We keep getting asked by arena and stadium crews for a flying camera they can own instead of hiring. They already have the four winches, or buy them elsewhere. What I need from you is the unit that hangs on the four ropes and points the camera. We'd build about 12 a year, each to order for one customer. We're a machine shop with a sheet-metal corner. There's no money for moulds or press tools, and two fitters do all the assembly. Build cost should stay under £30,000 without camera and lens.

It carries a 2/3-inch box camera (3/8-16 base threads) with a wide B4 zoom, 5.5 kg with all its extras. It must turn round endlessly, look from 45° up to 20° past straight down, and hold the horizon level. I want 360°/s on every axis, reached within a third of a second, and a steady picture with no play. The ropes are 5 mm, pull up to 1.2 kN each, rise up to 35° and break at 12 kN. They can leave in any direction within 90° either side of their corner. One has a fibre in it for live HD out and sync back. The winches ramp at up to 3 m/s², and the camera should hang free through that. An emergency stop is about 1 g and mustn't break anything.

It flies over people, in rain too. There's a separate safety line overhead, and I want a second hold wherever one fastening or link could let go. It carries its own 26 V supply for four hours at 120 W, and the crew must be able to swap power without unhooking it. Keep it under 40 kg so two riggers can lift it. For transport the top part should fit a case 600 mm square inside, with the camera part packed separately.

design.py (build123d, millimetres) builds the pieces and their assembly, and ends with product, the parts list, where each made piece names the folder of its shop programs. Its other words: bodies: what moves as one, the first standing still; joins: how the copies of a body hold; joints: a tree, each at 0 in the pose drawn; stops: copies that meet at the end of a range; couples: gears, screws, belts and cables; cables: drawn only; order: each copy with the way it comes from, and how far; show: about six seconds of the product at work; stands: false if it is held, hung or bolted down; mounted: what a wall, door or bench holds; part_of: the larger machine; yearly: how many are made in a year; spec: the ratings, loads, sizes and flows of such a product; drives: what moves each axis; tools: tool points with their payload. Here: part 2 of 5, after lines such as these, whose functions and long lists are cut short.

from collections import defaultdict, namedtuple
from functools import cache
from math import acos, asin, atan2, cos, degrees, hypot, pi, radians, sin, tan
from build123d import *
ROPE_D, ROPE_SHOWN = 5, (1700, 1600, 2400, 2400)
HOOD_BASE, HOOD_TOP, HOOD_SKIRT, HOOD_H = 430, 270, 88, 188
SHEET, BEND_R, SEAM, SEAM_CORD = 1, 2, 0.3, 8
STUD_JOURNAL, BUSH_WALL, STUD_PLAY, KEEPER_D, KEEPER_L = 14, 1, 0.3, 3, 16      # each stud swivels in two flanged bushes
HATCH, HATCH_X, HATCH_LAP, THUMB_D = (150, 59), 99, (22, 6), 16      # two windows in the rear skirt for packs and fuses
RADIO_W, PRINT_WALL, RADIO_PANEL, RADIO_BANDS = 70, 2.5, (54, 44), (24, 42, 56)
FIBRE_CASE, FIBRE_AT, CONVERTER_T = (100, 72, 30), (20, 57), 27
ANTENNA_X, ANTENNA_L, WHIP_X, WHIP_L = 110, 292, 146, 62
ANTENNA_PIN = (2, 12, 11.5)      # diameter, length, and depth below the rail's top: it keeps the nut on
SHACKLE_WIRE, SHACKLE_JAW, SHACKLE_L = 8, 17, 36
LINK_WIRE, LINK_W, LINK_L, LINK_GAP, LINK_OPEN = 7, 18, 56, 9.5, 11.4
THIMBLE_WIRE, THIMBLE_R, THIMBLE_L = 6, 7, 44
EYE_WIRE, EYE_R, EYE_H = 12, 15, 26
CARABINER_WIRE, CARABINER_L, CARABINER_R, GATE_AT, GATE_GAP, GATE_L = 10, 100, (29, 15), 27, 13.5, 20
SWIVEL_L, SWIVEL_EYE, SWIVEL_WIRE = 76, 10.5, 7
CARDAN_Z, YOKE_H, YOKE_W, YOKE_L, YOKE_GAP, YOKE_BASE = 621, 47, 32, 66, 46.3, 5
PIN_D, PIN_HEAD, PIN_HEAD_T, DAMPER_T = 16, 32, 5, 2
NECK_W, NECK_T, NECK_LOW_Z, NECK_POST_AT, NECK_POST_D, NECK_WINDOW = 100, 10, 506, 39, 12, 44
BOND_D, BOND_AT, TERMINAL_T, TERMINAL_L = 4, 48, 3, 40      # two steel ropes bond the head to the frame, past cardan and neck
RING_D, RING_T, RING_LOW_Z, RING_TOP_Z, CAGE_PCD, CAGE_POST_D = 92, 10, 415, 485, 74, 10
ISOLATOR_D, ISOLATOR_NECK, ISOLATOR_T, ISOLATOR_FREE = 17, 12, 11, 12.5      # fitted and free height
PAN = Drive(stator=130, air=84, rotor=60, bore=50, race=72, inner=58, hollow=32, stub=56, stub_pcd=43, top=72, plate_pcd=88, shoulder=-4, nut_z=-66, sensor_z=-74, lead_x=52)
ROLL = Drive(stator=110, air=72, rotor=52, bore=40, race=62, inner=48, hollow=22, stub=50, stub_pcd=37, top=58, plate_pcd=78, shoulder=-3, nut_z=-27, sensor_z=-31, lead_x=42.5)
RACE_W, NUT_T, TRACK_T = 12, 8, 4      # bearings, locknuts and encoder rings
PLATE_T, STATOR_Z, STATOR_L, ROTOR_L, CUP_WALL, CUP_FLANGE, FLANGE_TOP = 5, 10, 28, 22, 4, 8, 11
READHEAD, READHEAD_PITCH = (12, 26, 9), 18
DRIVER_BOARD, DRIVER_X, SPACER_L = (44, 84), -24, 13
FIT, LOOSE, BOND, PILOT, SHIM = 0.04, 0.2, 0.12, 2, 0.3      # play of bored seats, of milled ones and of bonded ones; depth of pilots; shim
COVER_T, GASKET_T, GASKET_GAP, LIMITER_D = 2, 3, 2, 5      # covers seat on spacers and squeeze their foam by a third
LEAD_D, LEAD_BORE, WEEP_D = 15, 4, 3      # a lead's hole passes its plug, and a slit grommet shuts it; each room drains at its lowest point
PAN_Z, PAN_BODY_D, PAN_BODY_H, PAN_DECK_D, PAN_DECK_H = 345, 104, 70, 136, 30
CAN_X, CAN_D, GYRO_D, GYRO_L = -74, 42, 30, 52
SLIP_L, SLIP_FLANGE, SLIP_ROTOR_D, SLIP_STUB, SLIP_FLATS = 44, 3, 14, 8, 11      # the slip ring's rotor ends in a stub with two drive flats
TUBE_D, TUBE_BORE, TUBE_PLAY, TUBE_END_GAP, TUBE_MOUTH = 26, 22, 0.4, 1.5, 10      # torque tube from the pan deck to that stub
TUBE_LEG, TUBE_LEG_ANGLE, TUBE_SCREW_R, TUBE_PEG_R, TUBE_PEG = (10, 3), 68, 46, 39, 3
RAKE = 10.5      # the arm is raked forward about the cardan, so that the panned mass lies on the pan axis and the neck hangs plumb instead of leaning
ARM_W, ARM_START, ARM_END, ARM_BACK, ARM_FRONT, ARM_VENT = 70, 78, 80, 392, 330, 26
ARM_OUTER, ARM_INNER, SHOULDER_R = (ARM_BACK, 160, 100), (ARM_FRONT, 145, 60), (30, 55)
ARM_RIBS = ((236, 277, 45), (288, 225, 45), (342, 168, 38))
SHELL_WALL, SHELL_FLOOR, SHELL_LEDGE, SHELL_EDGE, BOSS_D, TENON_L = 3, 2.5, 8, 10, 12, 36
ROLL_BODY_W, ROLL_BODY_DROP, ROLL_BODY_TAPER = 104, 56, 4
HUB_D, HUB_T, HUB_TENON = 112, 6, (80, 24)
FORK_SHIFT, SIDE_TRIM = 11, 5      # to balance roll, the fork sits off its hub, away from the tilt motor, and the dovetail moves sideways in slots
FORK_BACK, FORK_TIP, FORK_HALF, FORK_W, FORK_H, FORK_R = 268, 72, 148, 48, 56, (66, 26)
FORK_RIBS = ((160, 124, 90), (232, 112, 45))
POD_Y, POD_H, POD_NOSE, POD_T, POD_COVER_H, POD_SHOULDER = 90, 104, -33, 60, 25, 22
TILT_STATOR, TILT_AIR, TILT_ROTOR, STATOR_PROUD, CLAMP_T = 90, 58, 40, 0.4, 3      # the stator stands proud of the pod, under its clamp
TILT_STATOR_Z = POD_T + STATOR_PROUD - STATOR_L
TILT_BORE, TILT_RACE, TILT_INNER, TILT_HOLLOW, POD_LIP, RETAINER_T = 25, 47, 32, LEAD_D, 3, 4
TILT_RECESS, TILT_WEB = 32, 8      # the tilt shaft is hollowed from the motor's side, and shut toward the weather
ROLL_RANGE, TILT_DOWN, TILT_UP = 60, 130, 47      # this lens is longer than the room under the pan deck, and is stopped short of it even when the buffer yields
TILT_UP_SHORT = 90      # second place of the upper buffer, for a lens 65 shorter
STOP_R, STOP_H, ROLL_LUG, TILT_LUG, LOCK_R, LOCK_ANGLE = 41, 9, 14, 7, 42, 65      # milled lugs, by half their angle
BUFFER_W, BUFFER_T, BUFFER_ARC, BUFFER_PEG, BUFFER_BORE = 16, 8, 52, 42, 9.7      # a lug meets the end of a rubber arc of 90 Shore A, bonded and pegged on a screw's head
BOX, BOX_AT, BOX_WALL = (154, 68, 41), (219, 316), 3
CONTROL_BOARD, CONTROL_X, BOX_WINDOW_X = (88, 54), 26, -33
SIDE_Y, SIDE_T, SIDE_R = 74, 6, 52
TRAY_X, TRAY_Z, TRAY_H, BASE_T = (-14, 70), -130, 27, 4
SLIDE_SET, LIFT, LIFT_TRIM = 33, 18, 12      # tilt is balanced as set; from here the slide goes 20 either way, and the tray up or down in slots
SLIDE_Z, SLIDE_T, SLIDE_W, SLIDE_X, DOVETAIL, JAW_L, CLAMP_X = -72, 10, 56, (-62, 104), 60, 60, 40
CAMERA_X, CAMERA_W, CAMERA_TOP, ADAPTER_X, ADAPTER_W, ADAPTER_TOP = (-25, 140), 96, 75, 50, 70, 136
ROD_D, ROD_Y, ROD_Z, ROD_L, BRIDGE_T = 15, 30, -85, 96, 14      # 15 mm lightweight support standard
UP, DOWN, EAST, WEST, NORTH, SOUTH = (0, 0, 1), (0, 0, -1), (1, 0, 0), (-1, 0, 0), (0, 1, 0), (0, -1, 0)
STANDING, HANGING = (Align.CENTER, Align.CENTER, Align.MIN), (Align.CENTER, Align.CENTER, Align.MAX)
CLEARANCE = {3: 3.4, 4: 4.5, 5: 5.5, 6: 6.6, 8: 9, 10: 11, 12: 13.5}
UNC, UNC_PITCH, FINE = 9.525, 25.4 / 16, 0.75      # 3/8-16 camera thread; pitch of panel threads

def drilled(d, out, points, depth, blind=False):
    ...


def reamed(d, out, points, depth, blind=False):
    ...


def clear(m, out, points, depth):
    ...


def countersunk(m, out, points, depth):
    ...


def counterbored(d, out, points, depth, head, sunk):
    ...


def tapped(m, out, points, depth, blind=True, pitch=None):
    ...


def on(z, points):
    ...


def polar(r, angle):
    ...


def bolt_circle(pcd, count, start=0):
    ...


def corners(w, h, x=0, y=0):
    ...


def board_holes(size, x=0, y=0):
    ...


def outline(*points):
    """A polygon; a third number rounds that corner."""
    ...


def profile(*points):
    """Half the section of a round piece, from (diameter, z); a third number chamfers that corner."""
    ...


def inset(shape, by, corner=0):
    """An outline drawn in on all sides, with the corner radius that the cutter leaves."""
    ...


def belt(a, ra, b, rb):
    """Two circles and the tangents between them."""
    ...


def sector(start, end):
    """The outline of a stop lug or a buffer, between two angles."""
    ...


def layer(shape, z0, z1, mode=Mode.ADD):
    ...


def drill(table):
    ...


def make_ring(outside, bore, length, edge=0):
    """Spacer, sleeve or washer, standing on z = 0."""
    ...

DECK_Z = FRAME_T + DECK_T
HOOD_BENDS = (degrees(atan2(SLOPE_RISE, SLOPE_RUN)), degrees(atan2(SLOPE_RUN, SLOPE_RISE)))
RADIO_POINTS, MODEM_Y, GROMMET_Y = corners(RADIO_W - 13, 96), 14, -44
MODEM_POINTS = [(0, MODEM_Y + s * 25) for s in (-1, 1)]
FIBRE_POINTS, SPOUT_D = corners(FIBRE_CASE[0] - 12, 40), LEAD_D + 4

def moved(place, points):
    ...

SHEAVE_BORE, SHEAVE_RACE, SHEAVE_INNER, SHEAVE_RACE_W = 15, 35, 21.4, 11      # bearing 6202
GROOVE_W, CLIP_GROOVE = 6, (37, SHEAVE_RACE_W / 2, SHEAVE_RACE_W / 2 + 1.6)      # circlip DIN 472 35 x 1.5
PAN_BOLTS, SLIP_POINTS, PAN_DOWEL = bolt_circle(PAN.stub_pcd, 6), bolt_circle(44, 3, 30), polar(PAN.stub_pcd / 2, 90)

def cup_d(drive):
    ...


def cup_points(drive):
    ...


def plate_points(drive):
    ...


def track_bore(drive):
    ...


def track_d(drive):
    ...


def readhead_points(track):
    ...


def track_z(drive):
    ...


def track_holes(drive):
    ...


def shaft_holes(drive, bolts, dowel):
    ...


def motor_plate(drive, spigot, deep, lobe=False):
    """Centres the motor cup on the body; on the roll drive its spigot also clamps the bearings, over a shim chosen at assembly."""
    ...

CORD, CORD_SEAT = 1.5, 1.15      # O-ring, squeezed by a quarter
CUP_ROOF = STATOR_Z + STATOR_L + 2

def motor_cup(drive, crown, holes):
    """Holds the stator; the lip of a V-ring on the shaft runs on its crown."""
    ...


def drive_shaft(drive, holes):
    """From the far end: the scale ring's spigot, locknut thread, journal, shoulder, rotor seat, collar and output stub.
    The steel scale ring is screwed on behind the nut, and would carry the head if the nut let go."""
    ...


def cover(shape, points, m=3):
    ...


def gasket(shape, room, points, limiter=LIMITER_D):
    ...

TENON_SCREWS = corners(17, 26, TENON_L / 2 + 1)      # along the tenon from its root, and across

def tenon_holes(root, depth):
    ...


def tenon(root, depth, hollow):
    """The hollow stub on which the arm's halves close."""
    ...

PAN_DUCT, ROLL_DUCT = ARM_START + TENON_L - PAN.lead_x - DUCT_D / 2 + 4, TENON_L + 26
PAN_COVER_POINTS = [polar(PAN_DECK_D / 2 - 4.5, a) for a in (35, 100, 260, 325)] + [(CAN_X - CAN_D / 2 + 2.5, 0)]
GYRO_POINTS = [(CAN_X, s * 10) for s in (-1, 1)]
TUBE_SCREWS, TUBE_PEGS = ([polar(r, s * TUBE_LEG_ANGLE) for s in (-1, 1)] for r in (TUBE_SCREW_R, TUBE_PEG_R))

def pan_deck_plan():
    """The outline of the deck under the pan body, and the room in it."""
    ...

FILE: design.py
SLIP_END = RING_LOW_Z + RING_T - SLIP_L - SLIP_STUB - PAN_Z
TUBE_FOOT, TUBE_TOP = track_z(PAN) - TUBE_END_GAP - TUBE_LEG[1], SLIP_END + SLIP_STUB - TUBE_END_GAP
TUBE_HOLES = {"screws": counterbored(3.6, DOWN, on(TUBE_FOOT, TUBE_SCREWS), PAN.sensor_z - TUBE_FOOT, 6.5, 1.5)}


@cache
def make_torque_tube():
    """Is screwed up under the pan deck's roof by two pegged legs, and turns the slip ring's rotor by its flats; the socket floats on them, so that it puts no load on the rotor's bearings.
    The leads run down inside it, away from the standing shaft, and leave by the mouth at its foot."""
    (wide, thick), throat = TUBE_LEG, SLIP_END - SLIP_STUB
    with BuildPart() as tube:
        revolve(profile((0, TUBE_FOOT), (TUBE_D, TUBE_FOOT), (TUBE_D, TUBE_TOP, 1), (0, TUBE_TOP)), Axis.Z)
        for screw, peg in zip(TUBE_SCREWS, TUBE_PEGS):
            layer(belt((0, 0), wide / 2, screw, wide / 2), TUBE_FOOT, TUBE_FOOT + thick)
            layer(belt(peg, wide / 2, screw, wide / 2), TUBE_FOOT + thick, PAN.sensor_z)
        with Locations(on(PAN.sensor_z, TUBE_PEGS)):
            Cylinder(TUBE_PEG / 2, TUBE_PEG, align=STANDING)
        chamfer(tube.edges(Select.LAST).group_by(Axis.Z)[-1], 0.5)
        revolve(profile((0, TUBE_FOOT), (TUBE_BORE + 1, TUBE_FOOT), (TUBE_BORE, TUBE_FOOT + 1), (TUBE_BORE, throat), (0, throat + TUBE_BORE / 2)), Axis.Z, mode=Mode.SUBTRACT)
        with BuildSketch(Plane.XY.offset(TUBE_TOP)):
            Circle((SLIP_ROTOR_D + TUBE_PLAY) / 2)
            Rectangle(TUBE_D, SLIP_FLATS + TUBE_PLAY, mode=Mode.INTERSECT)
        extrude(amount=throat - TUBE_TOP, mode=Mode.SUBTRACT)
        chamfer(tube.faces().sort_by(Axis.Z)[-1].inner_wires()[0].edges(), 1)
        with Locations((-1, 0, TUBE_FOOT)):
            Box(TUBE_D, TUBE_D + 2, TUBE_MOUTH, align=(Align.MAX, Align.CENTER, Align.MIN), mode=Mode.SUBTRACT)
        drill(TUBE_HOLES)
    return tube.part


PAN_COVER_HOLES = {"drain": tapped(8, DOWN, [(PAN_DECK_D / 2 - 12, 0, 0)], COVER_T, False, FINE)}


@cache
def make_pan_cover():
    with BuildPart() as lid:
        add(cover(pan_deck_plan()[0], PAN_COVER_POINTS))
        drill(PAN_COVER_HOLES)
    return lid.part


@cache
def make_pan_gasket():
    return gasket(*pan_deck_plan(), PAN_COVER_POINTS)


CAN_FLOOR, CAN_H = 3, PAN_BODY_H - GASKET_GAP
CAN_HOLES = {"gyro": clear(3, DOWN, [(0, y, 0) for _, y in GYRO_POINTS], CAN_FLOOR)}


@cache
def make_gyro_can():
    with BuildPart() as can:
        revolve(profile((8, 0), (CAN_D, 0, 1), (CAN_D, CAN_H, 0.5), (CAN_D - 4, CAN_H), (CAN_D - 4, CAN_FLOOR), (8, CAN_FLOOR)), Axis.Z)
        drill(CAN_HOLES)
    return can.part


def make_can_gasket():
    return make_ring(CAN_D, CAN_D - 10, GASKET_T)


def half_shell(plan, thick, ribs, pads, is_end):
    """An open shell with round outer edges, ribs and bosses; z = 0 is the seam. plan(past) is its outline, with the open ends drawn out."""
    ledge = thick - SHELL_LEDGE
    with BuildPart() as shell:
        layer(plan(0), 0, thick)
        fillet([e for e in shell.edges().group_by(Axis.Z)[-1] if not is_end(e.center())], SHELL_EDGE)
        layer(inset(plan(20), SHELL_WALL), 0, ledge, Mode.SUBTRACT)
        with BuildSketch(mode=Mode.PRIVATE) as bays:
            add(inset(plan(0), 2 * SHELL_WALL))
            with Locations([Pos(x, y) * Rot(0, 0, angle) for x, y, angle in ribs]):
                Rectangle(80, BOSS_D + 2, mode=Mode.SUBTRACT)
            for x0, y0, x1, y1 in pads:
                add(outline((x0, y0), (x1, y0), (x1, y1), (x0, y1)), mode=Mode.SUBTRACT)
        layer(inset(bays.sketch, 0, 7), ledge, thick - SHELL_FLOOR, Mode.SUBTRACT)
        with Locations(on(0, ribs)):
            Cylinder(BOSS_D / 2, ledge, align=STANDING)
    return shell.part


ARM_ROOT = Pos(0, CARDAN_Z) * Rot(0, 0, RAKE) * Pos(0, PAN_Z - CARDAN_Z)      # the pan body's origin, in the arm's plane


def at_root(x, z):
    return moved(ARM_ROOT, [(x, z)])[0][:2]


def shoulder(z, elbow):
    """Where an edge that leaves the pan body level, at z, meets the edge that rises from the elbow at 45 degrees."""
    return at_root((sum(elbow[:2]) - sum(at_root(0, z))) / sum(polar(1, RAKE)), z)


def arm_plan(past):
    start, end = ARM_START - past, ARM_END - past
    return outline(at_root(start, 0), (*shoulder(0, ARM_OUTER), SHOULDER_R[0]), ARM_OUTER, (ARM_BACK, end),
                   (ARM_FRONT, end), ARM_INNER, (*shoulder(-PAN_BODY_H, ARM_INNER), SHOULDER_R[1]), at_root(start, -PAN_BODY_H))


ROLL_BODY_L = ARM_BACK - ARM_FRONT
ARM_SCREWS = [at_root(ARM_START + along, across - PAN_BODY_H / 2) for along, across in TENON_SCREWS] + [(ARM_FRONT + ROLL_BODY_L / 2 + across, ARM_END + along) for along, across in TENON_SCREWS]
BOX_POINTS, WINDOW_D = [(-40, 20), (-14, 12), (-14, -12), (10, -12)], 26      # along the arm's slope
ARM_LEFT_HOLES = {"tenons": countersunk(5, UP, on(ARM_W / 2, ARM_SCREWS), SHELL_LEDGE), "bosses": tapped(4, DOWN, on(0, ARM_RIBS), 12),
                  "box": tapped(4, UP, [(BOX_AT[0] + x, BOX_AT[1] + y, ARM_W / 2) for x, y in BOX_POINTS], SHELL_LEDGE, False),
                  "vent": tapped(8, (*polar(1, 225), 0), [(ARM_INNER[0] - ARM_VENT, ARM_INNER[1] + ARM_VENT, ARM_W / 4)], SHELL_WALL, False, FINE)}
ARM_RIGHT_HOLES = {"tenons": countersunk(5, DOWN, on(-ARM_W / 2, ARM_SCREWS), SHELL_LEDGE), "bosses": counterbored(CLEARANCE[4], DOWN, on(-ARM_W / 2, ARM_RIBS), ARM_W / 2, 8, 5)}


def arm_shell(pad_to):
    pads = ((0, 200, pad_to, 400), (300, 0, 450, ARM_END + TENON_L + 2))
    return half_shell(arm_plan, ARM_W / 2, ARM_RIBS, pads, lambda p: moved(ARM_ROOT.inverse(), [p])[0][0] < ARM_START + 1 or p.Y < ARM_END + 1)


@cache
def make_arm_left():
    with BuildPart() as arm:
        add(arm_shell(ARM_RIBS[0][0] + 16))
        with Locations((BOX_AT[0] + BOX_WINDOW_X, BOX_AT[1], 0)):
            Cylinder(WINDOW_D / 2, ARM_W, align=STANDING, mode=Mode.SUBTRACT)
        drill(ARM_LEFT_HOLES)
    return arm.part


@cache
def make_arm_right():
    with BuildPart() as arm:
        add(arm_shell(at_root(ARM_START + TENON_L + 2, -PAN_BODY_H)[0]).mirror(Plane.XY))
        drill(ARM_RIGHT_HOLES)
    return arm.part


def fork_plan(past):
    tip, inner, front = FORK_TIP - past, FORK_HALF - FORK_W, FORK_BACK - FORK_W
    side = [(FORK_BACK, FORK_HALF, FORK_R[0]), (tip, FORK_HALF), (tip, inner), (front, inner, FORK_R[1])]
    return outline(*side, *[(p[0], -p[1], *p[2:]) for p in side[::-1]])


FORK_MID, FORK_TENON_H, POD_SCREWS = FORK_HALF - FORK_W / 2, FORK_H - 2 * SHELL_LEDGE, (FORK_TIP + 10, FORK_TIP + 27)
HUB_SCREW_X, HUB_SCREW_Y = FORK_BACK - 17, 31
FORK_HOLES = {"pods": countersunk(5, UP, [(x, s * FORK_MID, FORK_H / 2) for x in POD_SCREWS for s in (-1, 1)], SHELL_LEDGE),
              "hub": countersunk(5, UP, [(HUB_SCREW_X, s * HUB_SCREW_Y, FORK_H / 2) for s in (-1, 1)], SHELL_LEDGE),
              "heads": counterbored(CLEARANCE[4], UP, on(FORK_H / 2, FORK_RIBS), FORK_H / 2, 8, 5),
              "threads": tapped(4, DOWN, [(x, -y, 0) for x, y, _ in FORK_RIBS], 10)}


@cache
def make_fork_half():
    """Upper and lower half are alike: one prong has the screw heads, the other the threads."""
    ribs = [(x, s * y, s * angle) for x, y, angle in FORK_RIBS for s in (-1, 1)]
    half = (HUB_TENON[0] + LOOSE) / 2
    with BuildPart() as fork:
        add(half_shell(fork_plan, FORK_H / 2, ribs, ((0, -200, FORK_TIP + TENON_L + 2, 200), (200, -half - 2, 300, half + 2)), lambda p: p.X < FORK_TIP + 1))
        with Locations((FORK_BACK, 0, 0)):
            Box(20, 2 * half, FORK_TENON_H, mode=Mode.SUBTRACT)
        drill(FORK_HOLES)
    return fork.part


LID_POINTS = corners(BOX[0] - 9, BOX[1] - 9)
BOSS_Z, PORT_Z = 6, 21
TOP_PORTS, REAR_PORTS = [(x, BOX[1] / 2, PORT_Z) for x in (-56, 14, 56)], [(BOX[0] / 2, y, PORT_Z) for y in (-14, 14)]
BOX_HOLES = {"lid": tapped(3, UP, on(BOX[2], LID_POINTS), 8), "arm": clear(4, UP, on(BOX_WALL, BOX_POINTS), BOX_WALL),
             "board": tapped(3, UP, on(BOSS_Z, board_holes(CONTROL_BOARD, CONTROL_X)), BOSS_Z, False), "weep": drilled(WEEP_D, SOUTH, [(56, -BOX[1] / 2, 12)], BOX_WALL),
             "top": tapped(8, NORTH, TOP_PORTS, BOX_WALL + 1, False, FINE), "rear": tapped(8, EAST, REAR_PORTS, BOX_WALL + 1, False, FINE)}
LID_PORT = (-12, -17)


@cache
def box_plan():
    with BuildSketch() as rim:
        RectangleRounded(BOX[0], BOX[1], 5)
    with BuildSketch() as room:
        RectangleRounded(BOX[0] - 2 * BOX_WALL, BOX[1] - 2 * BOX_WALL, 15)
    return rim.sketch, room.sketch


@cache
def make_controller_box():
    rim, room = box_plan()
    with BuildPart() as box:
        layer(rim, 0, BOX[2])
        layer(room, BOX_WALL, BOX[2], Mode.SUBTRACT)
        with BuildSketch(mode=Mode.PRIVATE) as ledges:
            add(room)
            RectangleRounded(BOX[0] - 2 * BOX_WALL - 6, CONTROL_BOARD[1] - 15, 7, mode=Mode.SUBTRACT)
            for x, wide in ((CONTROL_X, CONTROL_BOARD[0] - 18), (BOX_WINDOW_X - 6, 40)):
                with Locations((x, 0)):
                    RectangleRounded(wide, CONTROL_BOARD[1] + 8, 7, mode=Mode.SUBTRACT)
        layer(ledges.sketch, BOX_WALL, BOSS_Z)
        with Locations((BOX_WINDOW_X, 0, 0)):
            Cylinder(WINDOW_D / 2, 2 * BOX_WALL, mode=Mode.SUBTRACT)
        drill(BOX_HOLES)
    return box.part


LID_HOLES = {"video": tapped(8, UP, on(COVER_T, [LID_PORT]), COVER_T, False, FINE)}


@cache
def make_controller_cover():
    with BuildPart() as lid:
        add(cover(box_plan()[0], LID_POINTS))
        drill(LID_HOLES)
    return lid.part


@cache
def make_controller_gasket():
    return gasket(*box_plan(), LID_POINTS)


# ================================================================ roll
def buffer_seat(face, angle):
    """Where a buffer lies on a face, with its struck end at this angle and the rest of it beyond."""
    return face * Rot(0, 0, angle) * (Pos(0, 0, BUFFER_T) * Rot(180, 0, 0) if angle < 0 else Pos(0, 0, 0))


def buffer_peg(angle):
    return polar(STOP_R, angle + (BUFFER_PEG if angle > 0 else -BUFFER_PEG))


@cache
def make_buffer():
    with BuildPart() as buffer:
        layer(sector(0, BUFFER_ARC), 0, BUFFER_T)
        with Locations(polar(STOP_R, BUFFER_PEG)):
            Cylinder(BUFFER_BORE / 2, BUFFER_T, align=STANDING, mode=Mode.SUBTRACT)
    return buffer.part


ROLL_COVER_POINTS = [(x, s * y) for x, y in ((4 - ROLL_BODY_DROP, 36), (12, 46), (ARM_END - 4, 26)) for s in (-1, 1)]
ROLL_BODY_HOLES = {"plate": tapped(5, UP, on(0, plate_points(ROLL)), 13), "cover": tapped(3, DOWN, on(-ROLL_BODY_L, ROLL_COVER_POINTS), 7),
                   "sensor and board": tapped(3, DOWN, on(ROLL.sensor_z, readhead_points(track_d(ROLL)) + board_holes(DRIVER_BOARD, DRIVER_X)), 6),
                   "lead": drilled(LEAD_D, UP, [(ROLL.lead_x, 0, 0)], -ROLL.sensor_z), "weep": drilled(WEEP_D, WEST, [(-ROLL_BODY_DROP, 0, 4 - ROLL_BODY_L)], 8), **tenon_holes(ARM_END, ROLL_BODY_L)}


@cache
def roll_body_plan():
    side = [(-ROLL_BODY_DROP, ROLL_BODY_W / 2, 15), (ROLL_BODY_TAPER, ROLL_BODY_W / 2, 120), (ARM_END, ARM_W / 2)]
    rim = outline(*side, *[(p[0], -p[1], *p[2:]) for p in side[::-1]])
    return rim, inset(rim, 8, 6.5)


@cache
def make_roll_body():
    rim, room = roll_body_plan()
    with BuildPart() as body:
        layer(rim, -ROLL_BODY_L, 0)
        layer(room, -ROLL_BODY_L, ROLL.sensor_z, Mode.SUBTRACT)
        revolve(profile((0, 0), (ROLL.race + 0.6, 0), (ROLL.race, -0.3), (ROLL.race, ROLL.nut_z), (ROLL.race - 6, ROLL.nut_z), (ROLL.race - 6, -40), (0, -40)), Axis.Z, mode=Mode.SUBTRACT)
        tenon(ARM_END, ROLL_BODY_L, ROLL_DUCT)
        drill(ROLL_BODY_HOLES)
    return body.part


@cache
def make_roll_cover():
    return cover(roll_body_plan()[0], ROLL_COVER_POINTS)


@cache
def make_roll_gasket():
    return gasket(*roll_body_plan(), ROLL_COVER_POINTS)


@cache
def make_roll_plate():
    return motor_plate(ROLL, ROLL.race, -ROLL.shoulder - SHIM)


ROLL_FACE, HUB_Z = CUP_ROOF + 6, ROLL.top - PILOT
ROLL_BUFFERS = [s * (ROLL_RANGE + ROLL_LUG) for s in (1, -1)]
ROLL_CUP_HOLES = {"flange": clear(3, UP, on(FLANGE_TOP, cup_points(ROLL)), FLANGE_TOP - PLATE_T), "buffers": tapped(6, UP, on(ROLL_FACE, map(buffer_peg, ROLL_BUFFERS)), 6, False),
                  "lock": drilled(5.3, UP, [(LOCK_R, 0, ROLL_FACE)], 3.5, True)}


@cache
def make_roll_cup():
    return motor_cup(ROLL, [(cup_d(ROLL), HUB_Z - 1, 2), (HUB_D - 4, HUB_Z - 1), (HUB_D - 4, ROLL_FACE), (ROLL.stub + 1, ROLL_FACE)], ROLL_CUP_HOLES)


ROLL_BOLTS, ROLL_DOWEL = bolt_circle(ROLL.stub_pcd, 4, 45), polar(ROLL.stub_pcd / 2, 90)
ROLL_SHAFT_HOLES = shaft_holes(ROLL, ROLL_BOLTS, ROLL_DOWEL)


@cache
def make_roll_shaft():
    return drive_shaft(ROLL, ROLL_SHAFT_HOLES)


HUB_H = HUB_T + HUB_TENON[1]
HUB_HOLES = {"bolts": clear(5, UP, on(HUB_H, ROLL_BOLTS), HUB_H - PILOT), "lock": tapped(10, UP, [(LOCK_R, 0, HUB_T)], HUB_T + STOP_H, False, 1),
             "dowel": drilled(4.2, DOWN, on(PILOT, [ROLL_DOWEL]), 6, True),
             **{out: tapped(5, out, [(out[0] * FORK_TENON_H / 2, FORK_SHIFT + s * HUB_SCREW_Y, HUB_T + FORK_BACK - HUB_SCREW_X) for s in (-1, 1)], 10) for out in (EAST, WEST)}}


@cache
def make_fork_hub():
    with BuildPart() as hub:
        Cylinder(HUB_D / 2, HUB_T, align=STANDING)
        with BuildSketch():
            with Locations((0, FORK_SHIFT)):
                RectangleRounded(FORK_TENON_H, HUB_TENON[0], 2)
        extrude(amount=HUB_H)
        layer(sector(-ROLL_LUG, ROLL_LUG), -STOP_H, 0)
        revolve(profile((0, 0), (ROLL.stub + 0.6, 0), (ROLL.stub, 0.3), (ROLL.stub, PILOT), (ROLL.hollow, PILOT), (ROLL.hollow, HUB_H), (0, HUB_H)), Axis.Z, mode=Mode.SUBTRACT)
        drill(HUB_HOLES)
    return hub.part


# ================================================================ tilt: z = 0 is a pod's inner face, +z outward
POD_FLOOR, POD_TENON_Z = POD_LIP + RACE_W, FORK_MID - POD_Y
POD_COVER_POINTS = [(x, s * y) for x, y in ((POD_NOSE - 3, 41), (46, 31)) for s in (-1, 1)]
TILT_TRACK, TILT_TRACK_D = 34, 54
TILT_BUFFERS = [s * (travel + TILT_LUG) for s, travel in ((1, TILT_DOWN), (-1, TILT_UP), (-1, TILT_UP_SHORT))]
RETAINER_POINTS = [polar(33, s * a) for a in (50, 130) for s in (-1, 1)]
STATOR_POINTS = [polar(TILT_STATOR / 2 + 5, s * a) for a in (50, 145) for s in (-1, 1)]
POD_HOLES = {"cover": tapped(3, UP, on(POD_T, POD_COVER_POINTS), 9), "retainer": tapped(3, UP, on(POD_FLOOR, RETAINER_POINTS), 7), "clamp": tapped(3, UP, on(POD_T, STATOR_POINTS), 8),
             "buffers": tapped(6, DOWN, on(0, map(buffer_peg, TILT_BUFFERS)), 9.5), "lock": drilled(5.3, DOWN, on(0, [polar(LOCK_R, 180 + LOCK_ANGLE)]), 5, True),
             "duct": drilled(20, EAST, [(FORK_TIP + TENON_L, 0, POD_TENON_Z)], TENON_L + 14),
             **{out: tapped(5, out, [(x, out[1] * FORK_TENON_H / 2, POD_TENON_Z) for x in POD_SCREWS], 11, False) for out in (NORTH, SOUTH)}}


@cache
def pod_plan():
    with BuildSketch() as plan:
        side = [(POD_NOSE, POD_H / 2), (POD_SHOULDER, POD_H / 2, 60), (FORK_TIP, FORK_H / 2 + 4, 5)]
        add(outline(*side, *[(p[0], -p[1], *p[2:]) for p in side[::-1]]))
        with Locations((POD_NOSE, 0)):
            Circle(POD_H / 2)
    return plan.sketch


POD_EDGE = 3


@cache
def make_pod():
    """Both pods are alike; the left one takes the motor, the right one the camera's leads."""
    with BuildPart() as pod:
        layer(pod_plan(), 0, POD_T)
        fillet(pod.edges().group_by(Axis.Z)[0], POD_EDGE)
        with BuildSketch(Plane((FORK_TIP, 0, POD_TENON_Z), x_dir=NORTH, z_dir=EAST)):
            RectangleRounded(FORK_TENON_H, FORK_W - 2 * SHELL_WALL - LOOSE, 2)
        extrude(amount=TENON_L)
        revolve(profile((0, 0), (TILT_RACE - 6, 0), (TILT_RACE - 6, POD_LIP), (TILT_RACE, POD_LIP), (TILT_RACE, POD_FLOOR - 0.3), (TILT_RACE + 0.6, POD_FLOOR), (TILT_STATOR - 4, POD_FLOOR),
                        (TILT_STATOR - 4, TILT_STATOR_Z), (TILT_STATOR, TILT_STATOR_Z), (TILT_STATOR, POD_T), (0, POD_T)), Axis.Z, mode=Mode.SUBTRACT)
        layer(outline((30, -24), (FORK_TIP - 4, -24, 9), (FORK_TIP - 4, 24, 9), (30, 24)), POD_FLOOR, POD_T, Mode.SUBTRACT)
        with BuildSketch(Plane.XY.offset(POD_T)):
            with BuildLine(mode=Mode.PRIVATE):
                arc = CenterArc((0, 0), 64, 163, 34)
            SlotArc(arc, 31)
        extrude(amount=4 - POD_T, mode=Mode.SUBTRACT)
        drill(POD_HOLES)
    return pod.part


TILT_BOARD_X, TILT_BOARD_Z, TOWER_D, TOWER_FLOOR = -12, 14, 11, 4
TILT_BOARD_POINTS = board_holes(DRIVER_BOARD[::-1], TILT_BOARD_X)


@cache
def make_pod_cover():
    edge = 10
    with BuildPart() as skin:
        layer(pod_plan(), 0, POD_COVER_H)
        fillet(skin.edges().group_by(Axis.Z)[-1], edge)
    with BuildPart() as room:
        layer(inset(pod_plan(), PRINT_WALL), 0, POD_COVER_H - PRINT_WALL)
        fillet(room.edges().group_by(Axis.Z)[-1], edge - PRINT_WALL)
        with Locations(POD_COVER_POINTS):
            Cylinder(TOWER_D / 2, POD_COVER_H, align=STANDING, mode=Mode.SUBTRACT)
        with Locations(on(TILT_BOARD_Z, TILT_BOARD_POINTS)):
            Cylinder(3.5, POD_COVER_H, align=STANDING, mode=Mode.SUBTRACT)
    with BuildPart() as lid:
        add(skin.part)
        add(room.part, mode=Mode.SUBTRACT)
        drill({"screws": counterbored(3.6, UP, on(POD_COVER_H, POD_COVER_POINTS), POD_COVER_H, 7, POD_COVER_H - TOWER_FLOOR),
               "board": drilled(2.3, DOWN, on(TILT_BOARD_Z, TILT_BOARD_POINTS), 9)})
    return lid.part


@cache
def make_pod_gasket():
    with BuildSketch() as room:
        add(inset(pod_plan(), 4))
        with Locations(POD_COVER_POINTS):
            Circle(TOWER_D / 2 + 2, mode=Mode.SUBTRACT)
    return gasket(pod_plan(), inset(room.sketch, 0, 2), POD_COVER_POINTS)


RETAINER_HOLES = {"pod": countersunk(3, UP, on(RETAINER_T, RETAINER_POINTS), RETAINER_T), "sensor": tapped(3, UP, on(RETAINER_T, readhead_points(TILT_TRACK_D)), RETAINER_T, False)}


@cache
def make_bearing_retainer():
    with BuildPart() as ring:
        add(make_ring(80, TILT_RACE - 6, RETAINER_T))
        drill(RETAINER_HOLES)
    return ring.part


@cache
def make_stator_clamp():
    """With it off, the stator lifts out, and readhead and bearing lie open."""
    with BuildPart() as clamp:
        with BuildSketch():
            Circle(TILT_STATOR / 2 + 2)
            for x, y in STATOR_POINTS:
                add(belt((0, 0), 20, (x, y), 4))
            with Locations(STATOR_POINTS):
                Circle(CLEARANCE[3] / 2, mode=Mode.SUBTRACT)
            Circle(TILT_STATOR / 2 - 3, mode=Mode.SUBTRACT)
        extrude(amount=CLAMP_T)
    return clamp.part


SIDE_Z = SIDE_Y - POD_Y      # the inner face of a cradle side
TILT_END, TILT_TRACK_Z, TILT_ROTOR_Z = SIDE_Z - NUT_T - 1, POD_FLOOR + RETAINER_T + 3, TILT_STATOR_Z + (STATOR_L - ROTOR_L) / 2
TILT_THREAD = (TILT_BORE, 1.5, TILT_END, SIDE_Z + 1.5)
KEY_W, KEY_L, KEY_DEPTH = 4, 12, 2.5      # DIN 6885 A
KEY_Z = SIDE_Z + 1 + KEY_L / 2
TILT_JOURNAL = [(TILT_BORE, TILT_END, 1), (TILT_BORE, POD_FLOOR), (TILT_INNER - 1, POD_FLOOR)]
TILT_TOP = TILT_ROTOR_Z + ROTOR_L + 3
TILT_SHAFT_HOLES = {"hollow": drilled(TILT_HOLLOW, UP, [(0, 0, TILT_TOP)], TILT_TOP - TILT_END - TILT_WEB, True)}

@cache
def make_tilt_shaft():
    track, seat, collar = TILT_TRACK - BOND, TILT_ROTOR - BOND, TILT_ROTOR_Z + ROTOR_L
    with BuildPart() as shaft:
        revolve(profile((0, TILT_END), *TILT_JOURNAL, (TILT_INNER - 1, TILT_TRACK_Z - 1), (track, TILT_TRACK_Z - 1, 0.4), (track, TILT_TRACK_Z + TRACK_T), (seat, TILT_TRACK_Z + TRACK_T, 0.5), (seat, collar),
                        (TILT_ROTOR + 4, collar), (TILT_ROTOR + 4, TILT_TOP, 0.5), (TILT_RECESS, TILT_TOP), (TILT_RECESS, TILT_STATOR_Z), (0, TILT_STATOR_Z)), Axis.Z)
        drill(TILT_SHAFT_HOLES)
        with BuildSketch(Plane((0, TILT_BORE / 2 - KEY_DEPTH, KEY_Z), x_dir=UP, z_dir=NORTH)):
            SlotOverall(KEY_L, KEY_W)
        extrude(amount=KEY_W, mode=Mode.SUBTRACT)
    return shaft.part


@cache
def make_tilt_stub():
    with BuildPart() as stub:
        revolve(profile((TILT_HOLLOW, TILT_END, 1), *TILT_JOURNAL, (TILT_INNER - 1, POD_FLOOR + 4, 0.5), (TILT_HOLLOW, POD_FLOOR + 4, 2)), Axis.Z)
    return stub.part


TRAY_L, TRAY_MID, TRAY_TOP = TRAY_X[1] - TRAY_X[0], sum(TRAY_X) / 2, TRAY_Z + TRAY_H
SIDE_POINTS, SILL_Z = [(TRAY_MID + k * 22, TRAY_Z + 12) for k in (-1, 0, 1)], SLIDE_Z + LIFT - LIFT_TRIM - 13
SIDE_BOSS = POD_LIP - SIDE_Z
KEYWAY_TO = TILT_BORE / 2 + KEY_W - KEY_DEPTH + 0.3
SIDE_HOLES = {"shaft": reamed(TILT_BORE, UP, [(0, 0, SIDE_BOSS)], SIDE_BOSS)}
SIDE_RIGHT_HOLES = {**SIDE_HOLES, "lock": tapped(10, UP, on(SIDE_T, [polar(LOCK_R, LOCK_ANGLE)]), SIDE_T, False, 1)}


@cache
def cradle_side():
    """Its boss bears on the inner ring; the window lets a key reach the dovetail clamp."""
    (front, back), foot = TRAY_X, TRAY_Z + LIFT - LIFT_TRIM
    with BuildPart() as side:
        with BuildSketch() as plan:
            Circle(SIDE_R)
            add(outline((front, 0), (front, foot, 5), (back, foot, 5), (back, -28), (40, 0)))
            fillet(plan.vertices().filter_by_position(Axis.Y, -SIDE_R, -1), 20)
            add(outline((front + 15, SILL_Z, 7), (back - 12, SILL_Z, 7), (back - 12, -38, 7), (front + 15, -38, 7)), mode=Mode.SUBTRACT)
            with Locations([(x, z + LIFT) for x, z in SIDE_POINTS]):
                SlotCenterToCenter(2 * LIFT_TRIM, CLEARANCE[5], rotation=90, mode=Mode.SUBTRACT)
        extrude(amount=SIDE_T)
        Cylinder(TILT_INNER / 2 - 0.25, SIDE_BOSS, align=STANDING)
    return side.part


@cache
def make_cradle_left():
    with BuildPart() as side:
        add(cradle_side())
        layer(sector(-TILT_LUG, TILT_LUG), SIDE_T, SIDE_T + STOP_H)
        drill(SIDE_HOLES)
        Box(KEY_W, KEYWAY_TO, 2 * SIDE_BOSS, align=(Align.CENTER, Align.MIN, Align.CENTER), mode=Mode.SUBTRACT)
    return side.part


@cache
def make_cradle_right():
    with BuildPart() as side:
        add(cradle_side().mirror(Plane.YZ))
        drill(SIDE_RIGHT_HOLES)
    return side.part


# ================================================================ cradle
BASE_POINTS, IMU_SIZE, TRAY_FLOOR = corners(TRAY_L - 10, 2 * SIDE_Y - 30, TRAY_MID), (44, 48, 16), 2.5
IMU_POINTS = [(TRAY_MID + s * 16, s * 18) for s in (-1, 1)]
TRAY_HOLES = {"base": tapped(4, UP, on(TRAY_TOP, BASE_POINTS), 9), "sensor": clear(3, UP, on(TRAY_Z + TRAY_FLOOR, IMU_POINTS), TRAY_FLOOR),
              "lens": tapped(8, WEST, [(TRAY_X[0], y, TRAY_Z + 14) for y in (-38, 0, 38)], 4, False, FINE), "weep": drilled(WEEP_D, DOWN, [(TRAY_X[0] + 7, 20, TRAY_Z)], TRAY_FLOOR),
              **{out: tapped(5, out, [(x, out[1] * SIDE_Y, z) for x, z in SIDE_POINTS], 14, False) for out in (NORTH, SOUTH)}}


@cache
def make_cradle_tray():
    with BuildPart() as tray:
        with BuildSketch(Plane((TRAY_MID, 0, TRAY_Z))):
            RectangleRounded(TRAY_L, 2 * SIDE_Y, 2)
        extrude(amount=TRAY_H)
        with BuildSketch(Plane((TRAY_MID, 0, TRAY_TOP))):
            RectangleRounded(TRAY_L - 6, 2 * SIDE_Y - 22, 24)
        extrude(amount=TRAY_FLOOR - TRAY_H, mode=Mode.SUBTRACT)
        drill(TRAY_HOLES)
    return tray.part


BASE_TOP, LIP_H, JAW_GAP_Y, JAW_BACK, JAW_RELIEF = TRAY_TOP + BASE_T, 8, -22, -38, 0.2
CLAMP_POINTS = [(CLAMP_X + s * 11, SLIDE_Z - 6) for s in (-1, 1)]
BASE_PORTS = [(TRAY_MID + x, 47) for x in (-4, 16)]
BASE_HOLES = {"lead": drilled(LEAD_D, UP, on(BASE_TOP, BASE_PORTS), BASE_T),
              "clamp": tapped(5, SOUTH, [(x, JAW_GAP_Y, z) for x, z in CLAMP_POINTS], 12)}
JAW_HOLES = {"clamp": clear(5, SOUTH, [(x, JAW_BACK, z) for x, z in CLAMP_POINTS], JAW_GAP_Y - 1 - JAW_BACK)}


def flank(rise):
    """Half the dovetail's width, this far above its foot."""
    return SLIDE_W / 2 - rise / tan(radians(DOVETAIL))


@cache
def make_dovetail_base():
    with BuildPart() as base:
        with BuildSketch(Plane((TRAY_MID, 0, TRAY_TOP))):
            RectangleRounded(TRAY_L, 2 * (SIDE_Y - SIDE_TRIM), 2)
            with Locations([(x - TRAY_MID, y) for x, y in BASE_POINTS]):
                SlotCenterToCenter(2 * SIDE_TRIM, CLEARANCE[4], rotation=90, mode=Mode.SUBTRACT)
        extrude(amount=BASE_T)
        extrude(Plane.YZ.offset(CLAMP_X) * outline((JAW_GAP_Y, BASE_TOP), (36, BASE_TOP), (36, SLIDE_Z + LIP_H), (flank(LIP_H), SLIDE_Z + LIP_H), (flank(0), SLIDE_Z), (JAW_GAP_Y, SLIDE_Z)), JAW_L / 2, both=True)
        with BuildSketch(Plane((CLAMP_X, 8, SLIDE_Z))):
            RectangleRounded(JAW_L - 10, 26, 9)
        extrude(amount=BASE_TOP - SLIDE_Z, mode=Mode.SUBTRACT)
        drill(BASE_HOLES)
    return base.part


@cache
def make_dovetail_jaw():
    """Rocks on its heel, so that two thirds of the screws' force reach the slide."""
    with BuildPart() as jaw:
        extrude(Plane.YZ.offset(CLAMP_X) * outline((JAW_BACK, BASE_TOP), (JAW_GAP_Y, BASE_TOP), (JAW_GAP_Y, BASE_TOP + 3), (JAW_GAP_Y - 1, BASE_TOP + 3),
                                                    (JAW_GAP_Y - 1, SLIDE_Z - JAW_RELIEF), (-flank(-JAW_RELIEF), SLIDE_Z - JAW_RELIEF),
                                                    (-flank(LIP_H), SLIDE_Z + LIP_H), (JAW_BACK, SLIDE_Z + LIP_H)), JAW_L / 2, both=True)
        drill(JAW_HOLES)
    return jaw.part


CAMERA_Z, CAMERA_POINTS = SLIDE_Z + SLIDE_T, [(5, 0), (70, 0)]
BRIDGE_X = SLIDE_X[0] + BRIDGE_T / 2
BRIDGE_POINTS = [(BRIDGE_X, s * 11) for s in (-1, 1)]
SLIDE_HOLES = {"camera": counterbored(10, DOWN, on(SLIDE_Z, CAMERA_POINTS), SLIDE_T, 20, 5), "bridge": countersunk(4, UP, on(CAMERA_Z, BRIDGE_POINTS), SLIDE_T),
               "catch": tapped(6, DOWN, [(SLIDE_X[1] - 10, 0, SLIDE_Z)], SLIDE_T, False)}      # this screw's head keeps a slackened slide from falling out


@cache
def make_camera_slide():
    side = [(flank(1), SLIDE_Z), (flank(1), SLIDE_Z + 1), (flank(SLIDE_T), CAMERA_Z)]
    with BuildPart() as slide:
        extrude(Plane.YZ.offset(SLIDE_X[0]) * outline(*side, *[(-y, z) for y, z in side[::-1]]), SLIDE_X[1] - SLIDE_X[0])
        drill(SLIDE_HOLES)
    return slide.part


ROD_POINTS, CLAMP_FOOT, BRIDGE_HALF = [(s * ROD_Y, ROD_Z) for s in (-1, 1)], ROD_Z - ROD_D / 2 - 6, ROD_Y + 13
BRIDGE_HOLES = {"rods": reamed(ROD_D, UP, on(BRIDGE_T, ROD_POINTS), BRIDGE_T), "set screws": tapped(4, SOUTH, [(y, CLAMP_FOOT, BRIDGE_T / 2) for y, _ in ROD_POINTS], 7, False),
                "slide": tapped(4, NORTH, [(y, SLIDE_Z, BRIDGE_T / 2) for _, y in BRIDGE_POINTS], 12),
                **{out: drilled(KEEPER_D, out, [(out[0] * BRIDGE_HALF, ROD_Z, BRIDGE_T / 2)], KEEPER_L) for out in (EAST, WEST)}}      # a spring pin backs each rod's set screw


@cache
def make_rod_bridge():
    half = BRIDGE_HALF
    with BuildPart() as bridge:
        layer(outline((-half, CLAMP_FOOT, 8), (half, CLAMP_FOOT, 8), (half, SLIDE_Z, 8), (-half, SLIDE_Z, 8)), 0, BRIDGE_T)
        drill(BRIDGE_HOLES)
    return bridge.part


def make_rod():
    with BuildPart() as rod:
        add(make_ring(ROD_D - 0.02, 11, ROD_L, 0.5))
        drill({"pin": drilled(KEEPER_D + LOOSE, EAST, [(ROD_D / 2, 0, ROD_L - BRIDGE_T / 2)], ROD_D)})
    return rod.part


# ================================================================ bought parts
def hexagon(across, z0, z1, mode=Mode.ADD):
    layer(outline(*bolt_circle(across / cos(pi / 6), 6)), z0, z1, mode)


@cache
def make_round(*points):
    with BuildPart() as part:
        revolve(profile(*points), Axis.Z)
    return part.part


SCREW_STANDARDS = {"Cap screw": "ISO4762", "Button screw": "ISO7380", "Flat screw": "ISO10642", "Set screw": "ISO4026"}
CAP_HEADS, BUTTON_HEADS, KEYS = {3: 5.5, 4: 7, 5: 8.5, 6: 10, 8: 13}, {3: 5.7, 4: 7.6, 5: 9.5, 6: 10.5, 8: 14}, {3: 2, 4: 2.5, 5: 3, 6: 4, 8: 5}
CAP_KEYS = {3: 2.5, 4: 3, 5: 4, 6: 5, 8: 6}


@cache
def make_screw(kind, m, length):
    if kind == "Cap screw":
        head, key = [(m, 0), (CAP_HEADS[m], 0), (CAP_HEADS[m], m, m / 10), (0, m)], CAP_KEYS[m]
    elif kind == "Button screw":
        d = BUTTON_HEADS[m]
        head, key = [(m, 0), (d, 0), (d, 0.08 * m), (0.8 * d, 0.36 * m), (0.48 * d, 0.55 * m), (0, 0.55 * m)], KEYS[m]
    elif kind == "Flat screw":
        head, key = [(m, -0.62 * m), (2.24 * m, 0), (0, 0)], KEYS[m]
    else:
        head, key = [(m, 0), (0, 0)], m / 2
    with BuildPart() as screw:
        revolve(profile((0, -length), (m, -length, 0.12 * m), *head), Axis.Z)
        hexagon(key, head[-1][1] - 0.4 * m, head[-1][1], Mode.SUBTRACT)
    return screw.part


@cache
def make_tapping_screw():
    with BuildPart() as screw:
        revolve(profile((0, -9.5), (0.6, -9.5), (2.9, -7.2), (2.9, 0), (5.5, 0), (5.5, 2.4, 1), (0, 2.4)), Axis.Z)
        with Locations((0, 0, 2.4)):
            Box(3, 0.7, 2.4, mode=Mode.SUBTRACT)
            Box(0.7, 3, 2.4, mode=Mode.SUBTRACT)
    return screw.part


@cache
def make_nut(m, across, high, collar=0):
    with BuildPart() as nut:
        hexagon(across, 0, high)
        if collar:
            revolve(profile((0, high), (0.94 * across, high), (0.8 * across, collar), (0, collar)), Axis.Z)
        Cylinder(m / 2, 40, mode=Mode.SUBTRACT)
    return nut.part


@cache
def make_locknut(m):
    """Where it lies sunk, a face spanner turns it by its holes."""
    with BuildPart() as nut:
        revolve(profile((m, 0), (m + 6, 0), (m + 12, 1.5), (m + 12, NUT_T, 0.5), (m, NUT_T)), Axis.Z)
        with PolarLocations(m / 2 + 6, 4, 45):
            Box(4, 5, 4 * NUT_T, mode=Mode.SUBTRACT)
        drill({"spanner": drilled(3.2, UP, on(NUT_T, bolt_circle(m + 6, 4)), 4, True)})
    return nut.part


@cache
def make_board_spacer():
    with BuildPart() as spacer:
        hexagon(5, 0, SPACER_L)
        Cylinder(1.5, 4, align=HANGING)
        with Locations((0, 0, SPACER_L)):
            Cylinder(1.5, 7, align=HANGING, mode=Mode.SUBTRACT)
    return spacer.part


def make_inner_ring(bore, inner, wide=RACE_W):
    return make_round((bore, 0, 0.4), (inner, 0), (inner, wide), (bore, wide, 0.4))


def make_outer_ring(race, inner, wide=RACE_W):
    return make_round((inner + FIT, 0), (race, 0, 0.4), (race, wide, 0.4), (inner + FIT, wide))


def make_stator(d, air):
    """The stack, with the winding's ends on both sides."""
    return make_round((air + 3, 0), (d, 0, 0.5), (d, STATOR_L, 0.5), (air + 3, STATOR_L), (air + 3, STATOR_L - 4), (air, STATOR_L - 4), (air, 4), (air + 3, 4))


def make_rotor(air, bore):
    return make_ring(air - 1.2, bore, ROTOR_L, 0.4)


@cache
def make_track(drive):
    with BuildPart() as ring:
        add(make_ring(track_d(drive), track_bore(drive), TRACK_T, 0.3))
        drill({"screws": track_holes(drive)})
    return ring.part


def make_v_ring(drive):
    """Its body is stretched on the shaft, and its lip presses on the face at z = 0."""
    d, bore = drive.stub, drive.stub - 1.4
    return make_round((bore, 2.2), (d + 9, -0.3), (d + 10, 0.7), (d + 3, 3), (d + 10, 3), (d + 8, 7), (bore, 7))


def make_thumb_screw():
    return make_round((0, -8), (4, -8, 0.5), (4, 0), (8, 0), (8, 6), (THUMB_D, 6, 0.4), (THUMB_D, 9.5, 0.4), (0, 9.5))


@cache
def make_terminal():
    """A rope's swaged eye, lying on z = 0; the rope leaves along x."""
    with BuildPart() as terminal:
        layer(belt((0, 0), 7, (14, 0), 3), 0, TERMINAL_T)
        with Locations(Plane.YZ.offset(9) * Pos(0, BOND_D)):
            Cylinder(3.75, TERMINAL_L - 9, align=STANDING)
        drill({"screw": drilled(6.3, UP, [(0, 0, TERMINAL_T)], TERMINAL_T)})
    return terminal.part


@cache
def make_vent_plug():
    with BuildPart() as plug:
        revolve(profile((0, -4), (8, -4, 0.4), (8, 0), (13, 0), (13, 6, 1), (0, 6)), Axis.Z)
        hexagon(14, 0, 3)
        Cylinder(WEEP_D / 2, 20, mode=Mode.SUBTRACT)
    return plug.part


@cache
def make_cable_tie():
    with BuildPart() as tie:
        with BuildSketch():
            Circle(4)
            with Locations((5, 0)):
                Rectangle(4.5, 4.5)
                Rectangle(1, 22, align=(Align.CENTER, Align.MIN))
            Circle(3, mode=Mode.SUBTRACT)
        extrude(amount=1.8, both=True)
    return tie.part


def make_dowel(d, length):
    return make_round((0, 0), (d, 0, d / 10), (d, length, d / 10), (0, length))


@cache
def make_o_ring(bore):
    with BuildPart() as ring:
        Torus((bore + CORD) / 2, CORD / 2)
    return ring.part


@cache
def make_key():
    with BuildPart() as key:
        with BuildSketch():
            SlotOverall(KEY_L, KEY_W)
        extrude(amount=KEY_W)
    return key.part


def case(size, holes, edge=2):
    with BuildPart() as unit:
        with BuildSketch():
            RectangleRounded(size[0], size[1], edge)
        extrude(amount=size[2])
        chamfer(unit.edges().group_by(Axis.Z)[-1], edge / 3)
        drill(holes)
    return unit.part


READHEAD_HOLES = {"screws": clear(3, UP, [(0, s * READHEAD_PITCH / 2, READHEAD[2]) for s in (-1, 1)], READHEAD[2])}
MODEM_HOLES = {"screws": tapped(3, DOWN, [(0, y - MODEM_Y, 0) for _, y in MODEM_POINTS], 6)}
CONVERTER_HOLES = {"screws": tapped(3, DOWN, on(0, FIBRE_POINTS), 10), "video and fibre": tapped(8, WEST, [(-FIBRE_CASE[0] / 2, s * 14, CONVERTER_T / 2) for s in (-1, 1)], 6, pitch=FINE)}
IMU_HOLES = {"screws": tapped(3, DOWN, [(x - TRAY_MID, y, 0) for x, y in IMU_POINTS], 6)}
GYRO_HOLES = {"screws": tapped(3, DOWN, [(0, y, 0) for _, y in GYRO_POINTS], 6)}


@cache
def make_gyro():
    with BuildPart() as gyro:
        revolve(profile((0, 0), (GYRO_D, 0, 0.5), (GYRO_D, GYRO_L, 1), (0, GYRO_L)), Axis.Z)
        drill(GYRO_HOLES)
    return gyro.part


PLUG_L, DECK_PLUG_L, SOCKET_L = 18, 22, 10


def make_plug():
    return make_round((0, -4), (8, -4), (8, 0), (12, 0), (12, 2.5, 0.5), (9, 2.5), (9, 4), (11, 4), (11, 12, 0.6), (8, 12), (6, PLUG_L), (0, PLUG_L))


def make_deck_plug():
    return make_round((0, -SOCKET_L), (12, -SOCKET_L), (12, 0), (17, 0), (17, 3, 0.5), (13, 3), (13, 5), (16, 5), (16, 16, 1), (10, DECK_PLUG_L), (0, DECK_PLUG_L))


def make_charge_socket():
    return make_round((0, -SOCKET_L), (12, -SOCKET_L), (12, 0), (22, 0), (22, 18, 2), (0, 18))


def make_grommet():
    return make_round((LEAD_BORE, -SHEET - 3), (LEAD_D + 2, -SHEET - 3, 1), (LEAD_D + 2, -SHEET), (LEAD_D, -SHEET), (LEAD_D, 0), (LEAD_D + 4, 0), (LEAD_D + 4, 3, 1), (LEAD_BORE, 3))


def push_in(hole, bore, length):
    """A rubber lining that is tight in its hole."""
    return make_round((bore, -length), (hole + 0.1, -length, 0.5), (hole + 0.1, 0), (hole + 2, 0), (hole + 2, 1, 0.4), (bore, 1))


def make_stop_switch():
    return make_round((0, -44), (21, -44), (21, -14), (22, -14), (22, 0), (30, 0), (30, 8, 1), (20, 8), (20, 16), (40, 18), (40, 30, 4), (0, 30))


def pinned(antenna):
    """Drilled through its tail, below the nut."""
    with BuildPart() as part:
        add(antenna)
        drill({"pin": drilled(ANTENNA_PIN[0], EAST, [(4, 0, -ANTENNA_PIN[2])], 8)})
    return part.part


def make_antenna():
    return pinned(make_round((0, -14), (8, -14, 0.5), (8, -10), (10, -10), (10, 0), (17, 0), (17, 14, 2), (13, 14), (13, 52, 1), (9, 52), (10, 110), (15, 170), (16, ANTENNA_L, 3), (0, ANTENNA_L)))


def make_whip():
    return pinned(make_round((0, -14), (4.6, -14, 0.5), (4.6, -9), (6, -9), (6, 0), (11, 0), (11, 14, 2), (4, 14), (3.5, WHIP_L, 1), (0, WHIP_L)))


def make_bush(bore, length):
    d = bore + 2 * BUSH_WALL
    return make_round((bore, -BUSH_WALL), (d + 6, -BUSH_WALL), (d + 6, 0), (d, 0), (d, length - BUSH_WALL, 0.4), (bore, length - BUSH_WALL))


def make_damping_washer():
    return make_ring(PIN_HEAD - 2, PIN_HEAD - 10, DAMPER_T)


def make_isolator():
    """Its bore grips the sleeve."""
    bore, foot = 7.7, 0.5 - NECK_T / 2
    return make_round((bore, foot, 0.4), (ISOLATOR_NECK, foot), (ISOLATOR_NECK, 0), (ISOLATOR_D, 0), (ISOLATOR_D, ISOLATOR_FREE, 1), (bore, ISOLATOR_FREE, 0.4))


@cache
def make_slip_ring():
    with BuildPart() as capsule:
        revolve(profile((0, -6), (14.1, -6), (14.1, -SLIP_L), (25, -SLIP_L), (25, 0), (53, 0), (53, SLIP_FLANGE), (25, SLIP_FLANGE), (25, 12, 2), (0, 12)), Axis.Z)
        drill({"screws": clear(3, UP, on(SLIP_FLANGE, SLIP_POINTS), SLIP_FLANGE)})
    return capsule.part


@cache
def make_slip_rotor():
    end = -SLIP_L - SLIP_STUB
    with BuildPart() as rotor:
        revolve(profile((0, end), (SLIP_ROTOR_D, end, 1), (SLIP_ROTOR_D, -6.1), (0, -6.1)), Axis.Z)
        with Locations([(0, s * SLIP_FLATS, end) for s in (-1, 1)]):
            Box(SLIP_ROTOR_D, SLIP_FLATS, SLIP_STUB, align=STANDING, mode=Mode.SUBTRACT)
    return rotor.part


PLUNGER_L = 17


@cache
def make_transport_pin():
    """An index plunger, drawn back and resting. Its body ends 1 short of the other face, so its stroke of 5 takes the pin into the hole there."""
    with BuildPart() as plunger:
        revolve(profile((0, -PLUNGER_L), (10, -PLUNGER_L, 0.6), (10, 10), (14, 10), (14, 14), (21, 17), (21, 22, 2), (0, 22)), Axis.Z)
        hexagon(12, 0, 5)
    return plunger.part


@cache
def make_circlip():
    with BuildPart() as clip:
        add(make_ring(CLIP_GROOVE[0], 30.2, 1.5))
        with Locations((SHEAVE_RACE / 2, 0, 0)):
            Box(10, 8, 4, mode=Mode.SUBTRACT)
    return clip.part


@cache
def make_seam_cord():
    """Glued into a corner of the hood, behind the seam."""
    inside = SHEET + 0.4 * SEAM_CORD
    skirt, top = HOOD_BASE / 2 - inside, HOOD_TOP / 2 - inside * tan(radians(HOOD_BENDS[0] / 2))
    with BuildPart() as cord:
        with BuildLine() as path:
            FilletPolyline((skirt, skirt, DECK_Z + 1), (skirt, skirt, HOOD_SKIRT - inside * tan(radians(HOOD_BENDS[1] / 2))), (top, top, HOOD_H - inside), radius=SEAM_CORD)
        sweep(Pos(skirt, skirt, DECK_Z + 1) * Face(Wire.make_circle(SEAM_CORD / 2)), path.line)
    return cord.part


def wire_loop(shape, d):
    """Round wire along an outline that stands in the xz plane."""
    path = (Plane.XZ * shape).wire()
    sweep(Plane(path @ 0, z_dir=path % 0) * Face(Wire.make_circle(d / 2)), path)


@cache
def make_shackle():
    """The pin lies along x at the origin; the bow's inside is at z = SHACKLE_L."""
    leg, r = (SHACKLE_JAW + SHACKLE_WIRE) / 2, SHACKLE_WIRE / 2
    with BuildPart() as shackle:
        with BuildLine(Plane.XZ) as bow:
            spring = SHACKLE_L + r - leg
            Line((-leg, 0), (-leg, spring))
            ThreePointArc((-leg, spring), (0, spring + leg), (leg, spring))
            Line((leg, spring), (leg, 0))
        sweep(Pos(-leg, 0, 0) * Face(Wire.make_circle(r)), bow.line)
        with Locations((-leg - 0.2, 0, 0), (leg + 0.2, 0, 0)):
            Cylinder(8.5, SHACKLE_WIRE + 0.6, rotation=(0, 90, 0))
        Cylinder(4, 60, rotation=(0, 90, 0), mode=Mode.SUBTRACT)
    return shackle.part


SHACKLE_HALF = SHACKLE_JAW / 2 + SHACKLE_WIRE + 0.5


def make_shackle_pin():
    return make_round((0, -SHACKLE_HALF), (8, -SHACKLE_HALF, 0.8), (8, SHACKLE_HALF), (13, SHACKLE_HALF), (13, SHACKLE_HALF + 5, 1), (0, SHACKLE_HALF + 5))


GATE = Pos((LINK_W + LINK_WIRE) / 2, 0, LINK_L / 2)


@cache
def make_quick_link():
    r = (LINK_W + LINK_WIRE) / 2
    with BuildPart() as link:
        wire_loop(belt((0, LINK_W / 2), r, (0, LINK_L - LINK_W / 2), r), LINK_WIRE)
        with Locations(GATE):
            Box(12, 12, LINK_GAP, mode=Mode.SUBTRACT)
    return link.part


@cache
def make_link_nut():
    with BuildPart() as nut:
        hexagon(11, -6.5, 6.5)
        Cylinder(LINK_WIRE / 2, 20, mode=Mode.SUBTRACT)
    return nut.part


@cache
def make_thimble():
    """A rope's end: the eye round a thimble, and its ferrule."""
    r = THIMBLE_WIRE / 2
    with BuildPart() as eye:
        wire_loop(belt((0, THIMBLE_R), THIMBLE_R + r, (0, 27), r + 2), THIMBLE_WIRE)
        revolve(profile((0, 30), (12, 30, 1), (12, 38), (ROPE_D + 1, THIMBLE_L), (0, THIMBLE_L)), Axis.Z)
    return eye.part


@cache
def make_eye_bolt():
    with BuildPart() as eye:
        revolve(profile((0, -20), (12, -20, 1), (12, 0), (30, 0), (30, 4), (20, 10), (0, 10)), Axis.Z)
        with Locations((0, 0, EYE_H + 2)):
            Torus(EYE_R + EYE_WIRE / 2, EYE_WIRE / 2, rotation=(0, 90, 0))
    return eye.part


GATE_LEAN = 90 - degrees(acos((CARABINER_R[0] - CARABINER_R[1]) / (CARABINER_L - sum(CARABINER_R))))
SLEEVE = Pos(0, 0, CARABINER_R[0]) * Rot(0, GATE_LEAN, 0) * Pos(-CARABINER_R[0] - CARABINER_WIRE / 2, 0, GATE_AT)


@cache
def make_carabiner():
    (low, high), r = CARABINER_R, CARABINER_WIRE / 2
    with BuildPart() as carabiner:
        wire_loop(belt((0, low), low + r, (0, CARABINER_L - high), high + r), CARABINER_WIRE)
        with Locations(SLEEVE):
            Box(20, 20, GATE_GAP, mode=Mode.SUBTRACT)
    return carabiner.part


def swivel_half(hub, eye_z):
    with BuildPart() as half:
        revolve(profile(*hub), Axis.Z)
        with Locations((0, 0, eye_z)):
            Torus(SWIVEL_EYE + SWIVEL_WIRE / 2, SWIVEL_WIRE / 2, rotation=(0, 90, 0))
    return half.part


@cache
def make_swivel_eye():
    return swivel_half([(0, 22), (16, 22, 2), (20, 30), (8, 30), (8, 38), (14, 38), (14, 43), (0, 43)], SWIVEL_EYE)


@cache
def make_swivel_body():
    return swivel_half([(8.2, 30.2), (25, 30.2, 2), (25, 53, 4), (0, 53), (0, 43.2), (14.2, 43.2), (14.2, 38), (8.2, 38)], SWIVEL_L - SWIVEL_EYE)


MOUNT_D, ADAPTER_POINTS = 42, [(ADAPTER_X - 7, y) for y in (-34, 8)]
CAMERA_PORT, VIDEO_OUT, GENLOCK_IN = (CAMERA_X[1] - 14, CAMERA_W / 2, 16), (ADAPTER_X + 14, ADAPTER_W - CAMERA_W / 2, ADAPTER_TOP - 30), (6, 34, CAMERA_TOP)
LANYARD_AT, LANYARD_LUG = (CAMERA_X[0], 12, 48), (16, 16, 10)
